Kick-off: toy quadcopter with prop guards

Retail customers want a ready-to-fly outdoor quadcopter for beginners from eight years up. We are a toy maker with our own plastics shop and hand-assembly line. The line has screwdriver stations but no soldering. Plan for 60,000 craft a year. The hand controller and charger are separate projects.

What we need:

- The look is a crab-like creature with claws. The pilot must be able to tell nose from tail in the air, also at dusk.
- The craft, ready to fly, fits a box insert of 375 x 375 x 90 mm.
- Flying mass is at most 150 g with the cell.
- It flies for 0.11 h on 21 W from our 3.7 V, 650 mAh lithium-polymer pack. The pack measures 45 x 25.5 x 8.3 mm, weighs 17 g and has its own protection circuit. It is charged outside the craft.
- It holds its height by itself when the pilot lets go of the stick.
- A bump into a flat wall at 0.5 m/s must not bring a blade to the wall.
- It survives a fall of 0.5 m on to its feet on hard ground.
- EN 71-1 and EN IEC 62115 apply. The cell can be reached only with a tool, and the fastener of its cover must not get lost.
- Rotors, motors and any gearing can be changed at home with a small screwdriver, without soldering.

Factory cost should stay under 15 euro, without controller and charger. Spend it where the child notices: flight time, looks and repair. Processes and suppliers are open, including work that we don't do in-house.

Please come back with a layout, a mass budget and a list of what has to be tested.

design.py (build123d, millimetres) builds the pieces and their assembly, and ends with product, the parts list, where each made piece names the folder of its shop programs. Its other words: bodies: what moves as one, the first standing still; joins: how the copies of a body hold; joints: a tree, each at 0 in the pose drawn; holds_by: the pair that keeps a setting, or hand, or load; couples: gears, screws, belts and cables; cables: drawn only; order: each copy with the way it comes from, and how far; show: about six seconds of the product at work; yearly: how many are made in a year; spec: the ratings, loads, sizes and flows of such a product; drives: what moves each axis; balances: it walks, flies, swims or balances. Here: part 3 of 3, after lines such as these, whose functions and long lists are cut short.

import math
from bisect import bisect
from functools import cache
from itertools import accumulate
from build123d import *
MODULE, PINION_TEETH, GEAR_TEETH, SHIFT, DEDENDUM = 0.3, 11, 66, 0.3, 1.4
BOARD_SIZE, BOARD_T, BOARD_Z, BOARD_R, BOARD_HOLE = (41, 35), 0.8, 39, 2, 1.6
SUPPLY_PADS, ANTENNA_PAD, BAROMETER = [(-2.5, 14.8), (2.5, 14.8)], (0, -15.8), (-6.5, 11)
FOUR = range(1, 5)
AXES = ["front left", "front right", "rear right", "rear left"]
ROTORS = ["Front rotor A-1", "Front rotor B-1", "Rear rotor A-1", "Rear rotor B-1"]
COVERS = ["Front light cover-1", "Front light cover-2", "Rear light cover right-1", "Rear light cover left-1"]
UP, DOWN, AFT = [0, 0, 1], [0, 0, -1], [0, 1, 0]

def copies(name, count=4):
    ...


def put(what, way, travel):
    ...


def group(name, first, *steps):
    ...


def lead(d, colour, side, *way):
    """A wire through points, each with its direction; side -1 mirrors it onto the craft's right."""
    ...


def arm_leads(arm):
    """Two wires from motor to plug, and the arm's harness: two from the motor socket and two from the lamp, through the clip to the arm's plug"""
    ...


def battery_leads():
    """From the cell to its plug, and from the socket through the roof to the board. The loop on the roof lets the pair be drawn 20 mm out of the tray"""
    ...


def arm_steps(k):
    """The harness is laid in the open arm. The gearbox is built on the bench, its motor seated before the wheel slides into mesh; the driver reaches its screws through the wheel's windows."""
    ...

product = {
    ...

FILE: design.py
    "couples": [{"follows": f"{axis} motor", "drive": axis, "ratio": -GEAR_TEETH / PINION_TEETH, "between": [f"Pinion-{k}", f"Main gear-{k}"]} for k, axis in zip(FOUR, AXES)],
    # A rotor takes 4 mN m and 1.1 A at 4100 rpm, where it lifts 29 g. The peak of 7.7 mN m is the controller's limit of 2 A, reached while a rotor speeds up.
    # With 0.44 ohm of winding, 0.10 in each motor's branch and 0.06 in the supply, all four top out at 5500 rpm (7.2 mN m, 1.9 A, 207 g of lift)
    # on a full cell of 4.2 V, and at 5000 rpm (5.9 mN m, 1.6 A, 171 g) at 3.7 V.
    "drives": [{"joint": axis, "by": [f"Motor-{k}", f"Motor shaft-{k}"], "rated": 0.005, "peak": 0.0077, "speed": 5500 * 6, "brake": False} for k, axis in zip(FOUR, AXES)],
    "balances": True,
    # Rails: VBAT, from the cell, 3.7 V, 5 A in hover and 8 A at most, by the battery plug, 22 AWG leads to J1 and the 10 A fuse F1.
    #        +3V0, from the power switch SW1 and regulator U5, 3.0 V, 30 mA of 250, for controller U1, inertial sensor U2, radio U3 and barometer U4,
    #        all on the control board. SW1 carries only this rail; when it is off, pull-downs hold Q1 to Q5 open.
    # Motors 1 to 4: 2 A each from VBAT, switched by Q1 to Q4 (5 A) with diodes D1 to D4; 26 AWG pairs from pins 1 and 2 of the keyed headers J2 to J5 to the motor sockets.
    #        Each returns through its own 20 milliohm shunt (R31 to R34), read by U1 on PA1 to PA4. U1 holds each motor to 2 A by pulse width, also at the start,
    #        and shuts all gates when one stays at that limit with no back-EMF for 0.2 s: a blocked rotor, which would draw 6 A, warms its motor by 0.4 J.
    # Lamps 1 to 4, the first two white and the others red: 18 mA each from VBAT, switched by Q5; 30 AWG pairs from pins 3 and 4 of the same headers. Antenna: 31 mm of wire on J6. No brakes, encoders or fans.
    # Supply leads, antenna and the lamps' ends are soldered on the bench. A dab of silicone relieves each, and isn't drawn
    "cables": [*(wire for arm in range(4) for wire in arm_leads(arm)), *battery_leads(),
               lead(0.6, "grey", 1, ((*ANTENNA_PAD, BOARD_Z + BOARD_T), UP), ((4, -15.8, 44), (1, 0, 0)), ((10, -10, 44), AFT), ((10, 5.5, 44), AFT))],

    "order": [
        {"put": ["Upper frame-1"]},
        *(step for k in FOUR for step in arm_steps(k)),
        group("board", ["Control board-1"], put(["Power switch-1", "Switch knob-1"], DOWN, 6), put(copies("Arm socket"), UP, 6), put("Barometer foam-1", UP, 6)),
        group("belly", ["Lower body-1"], put("Door insert-1", UP, 10), put("@board", UP, 14), put(copies("Board screw"), UP, 8)),
        put("@belly", DOWN, 45), put(COVERS, DOWN, 45), put(copies("Arm screw", 12), DOWN, 42), put(copies("Arm plug"), UP, 10),
        group("canopy", ["Canopy base-1"], put("Fin plate-1", UP, 12), put(["Rear trim left-1", "Rear trim right-1"], UP, 16), put(["Claw left-1", "Claw right-1"], UP, 20),
              put(["Cheek left-1", "Cheek right-1"], UP, 20), put("Canopy-1", UP, 30), put(copies("Canopy screw", 5), DOWN, 18), put("Visor-1", UP, 24)),
        put("@canopy", UP, 30), put(copies("Body screw"), DOWN, 24),
        put(copies("Foot"), DOWN, 8), put(["Guard left-1", "Guard right-1"], UP, 30), put(copies("Guard screw", 8), UP, 30),
        put(ROTORS, UP, 22), put(copies("Rotor screw"), UP, 14),
        group("cell", ["Battery-1"], put("Pull tape-1", [-1, 0, 0], 6)), put("@cell", AFT, 64),
        group("door", ["Battery door-1"], put("Cell pad-1", [0, -1, 0], 6), put("Battery socket-1", UP, 10), put("Battery plug-1", [1, 0, 0], 20)),
        put("@door", AFT, 20), put("Door screw-1", DOWN, 16),
    ],
    "show": [{"move": dict(zip(AXES, turns)), "seconds": 1.2, "steady": True, "light": True} for turns in
             ((360, 360, 360, 360), (1440, 1440, 1440, 1440), (2160, 2160, 2880, 2880), (3600, 2880, 3600, 4320), (5040, 3600, 5040, 5040))],
    "spec": {"grams": 115, "size": [330, 330, 75], "volts": 3.7, "watts": 21, "run_hours": 0.11},
}
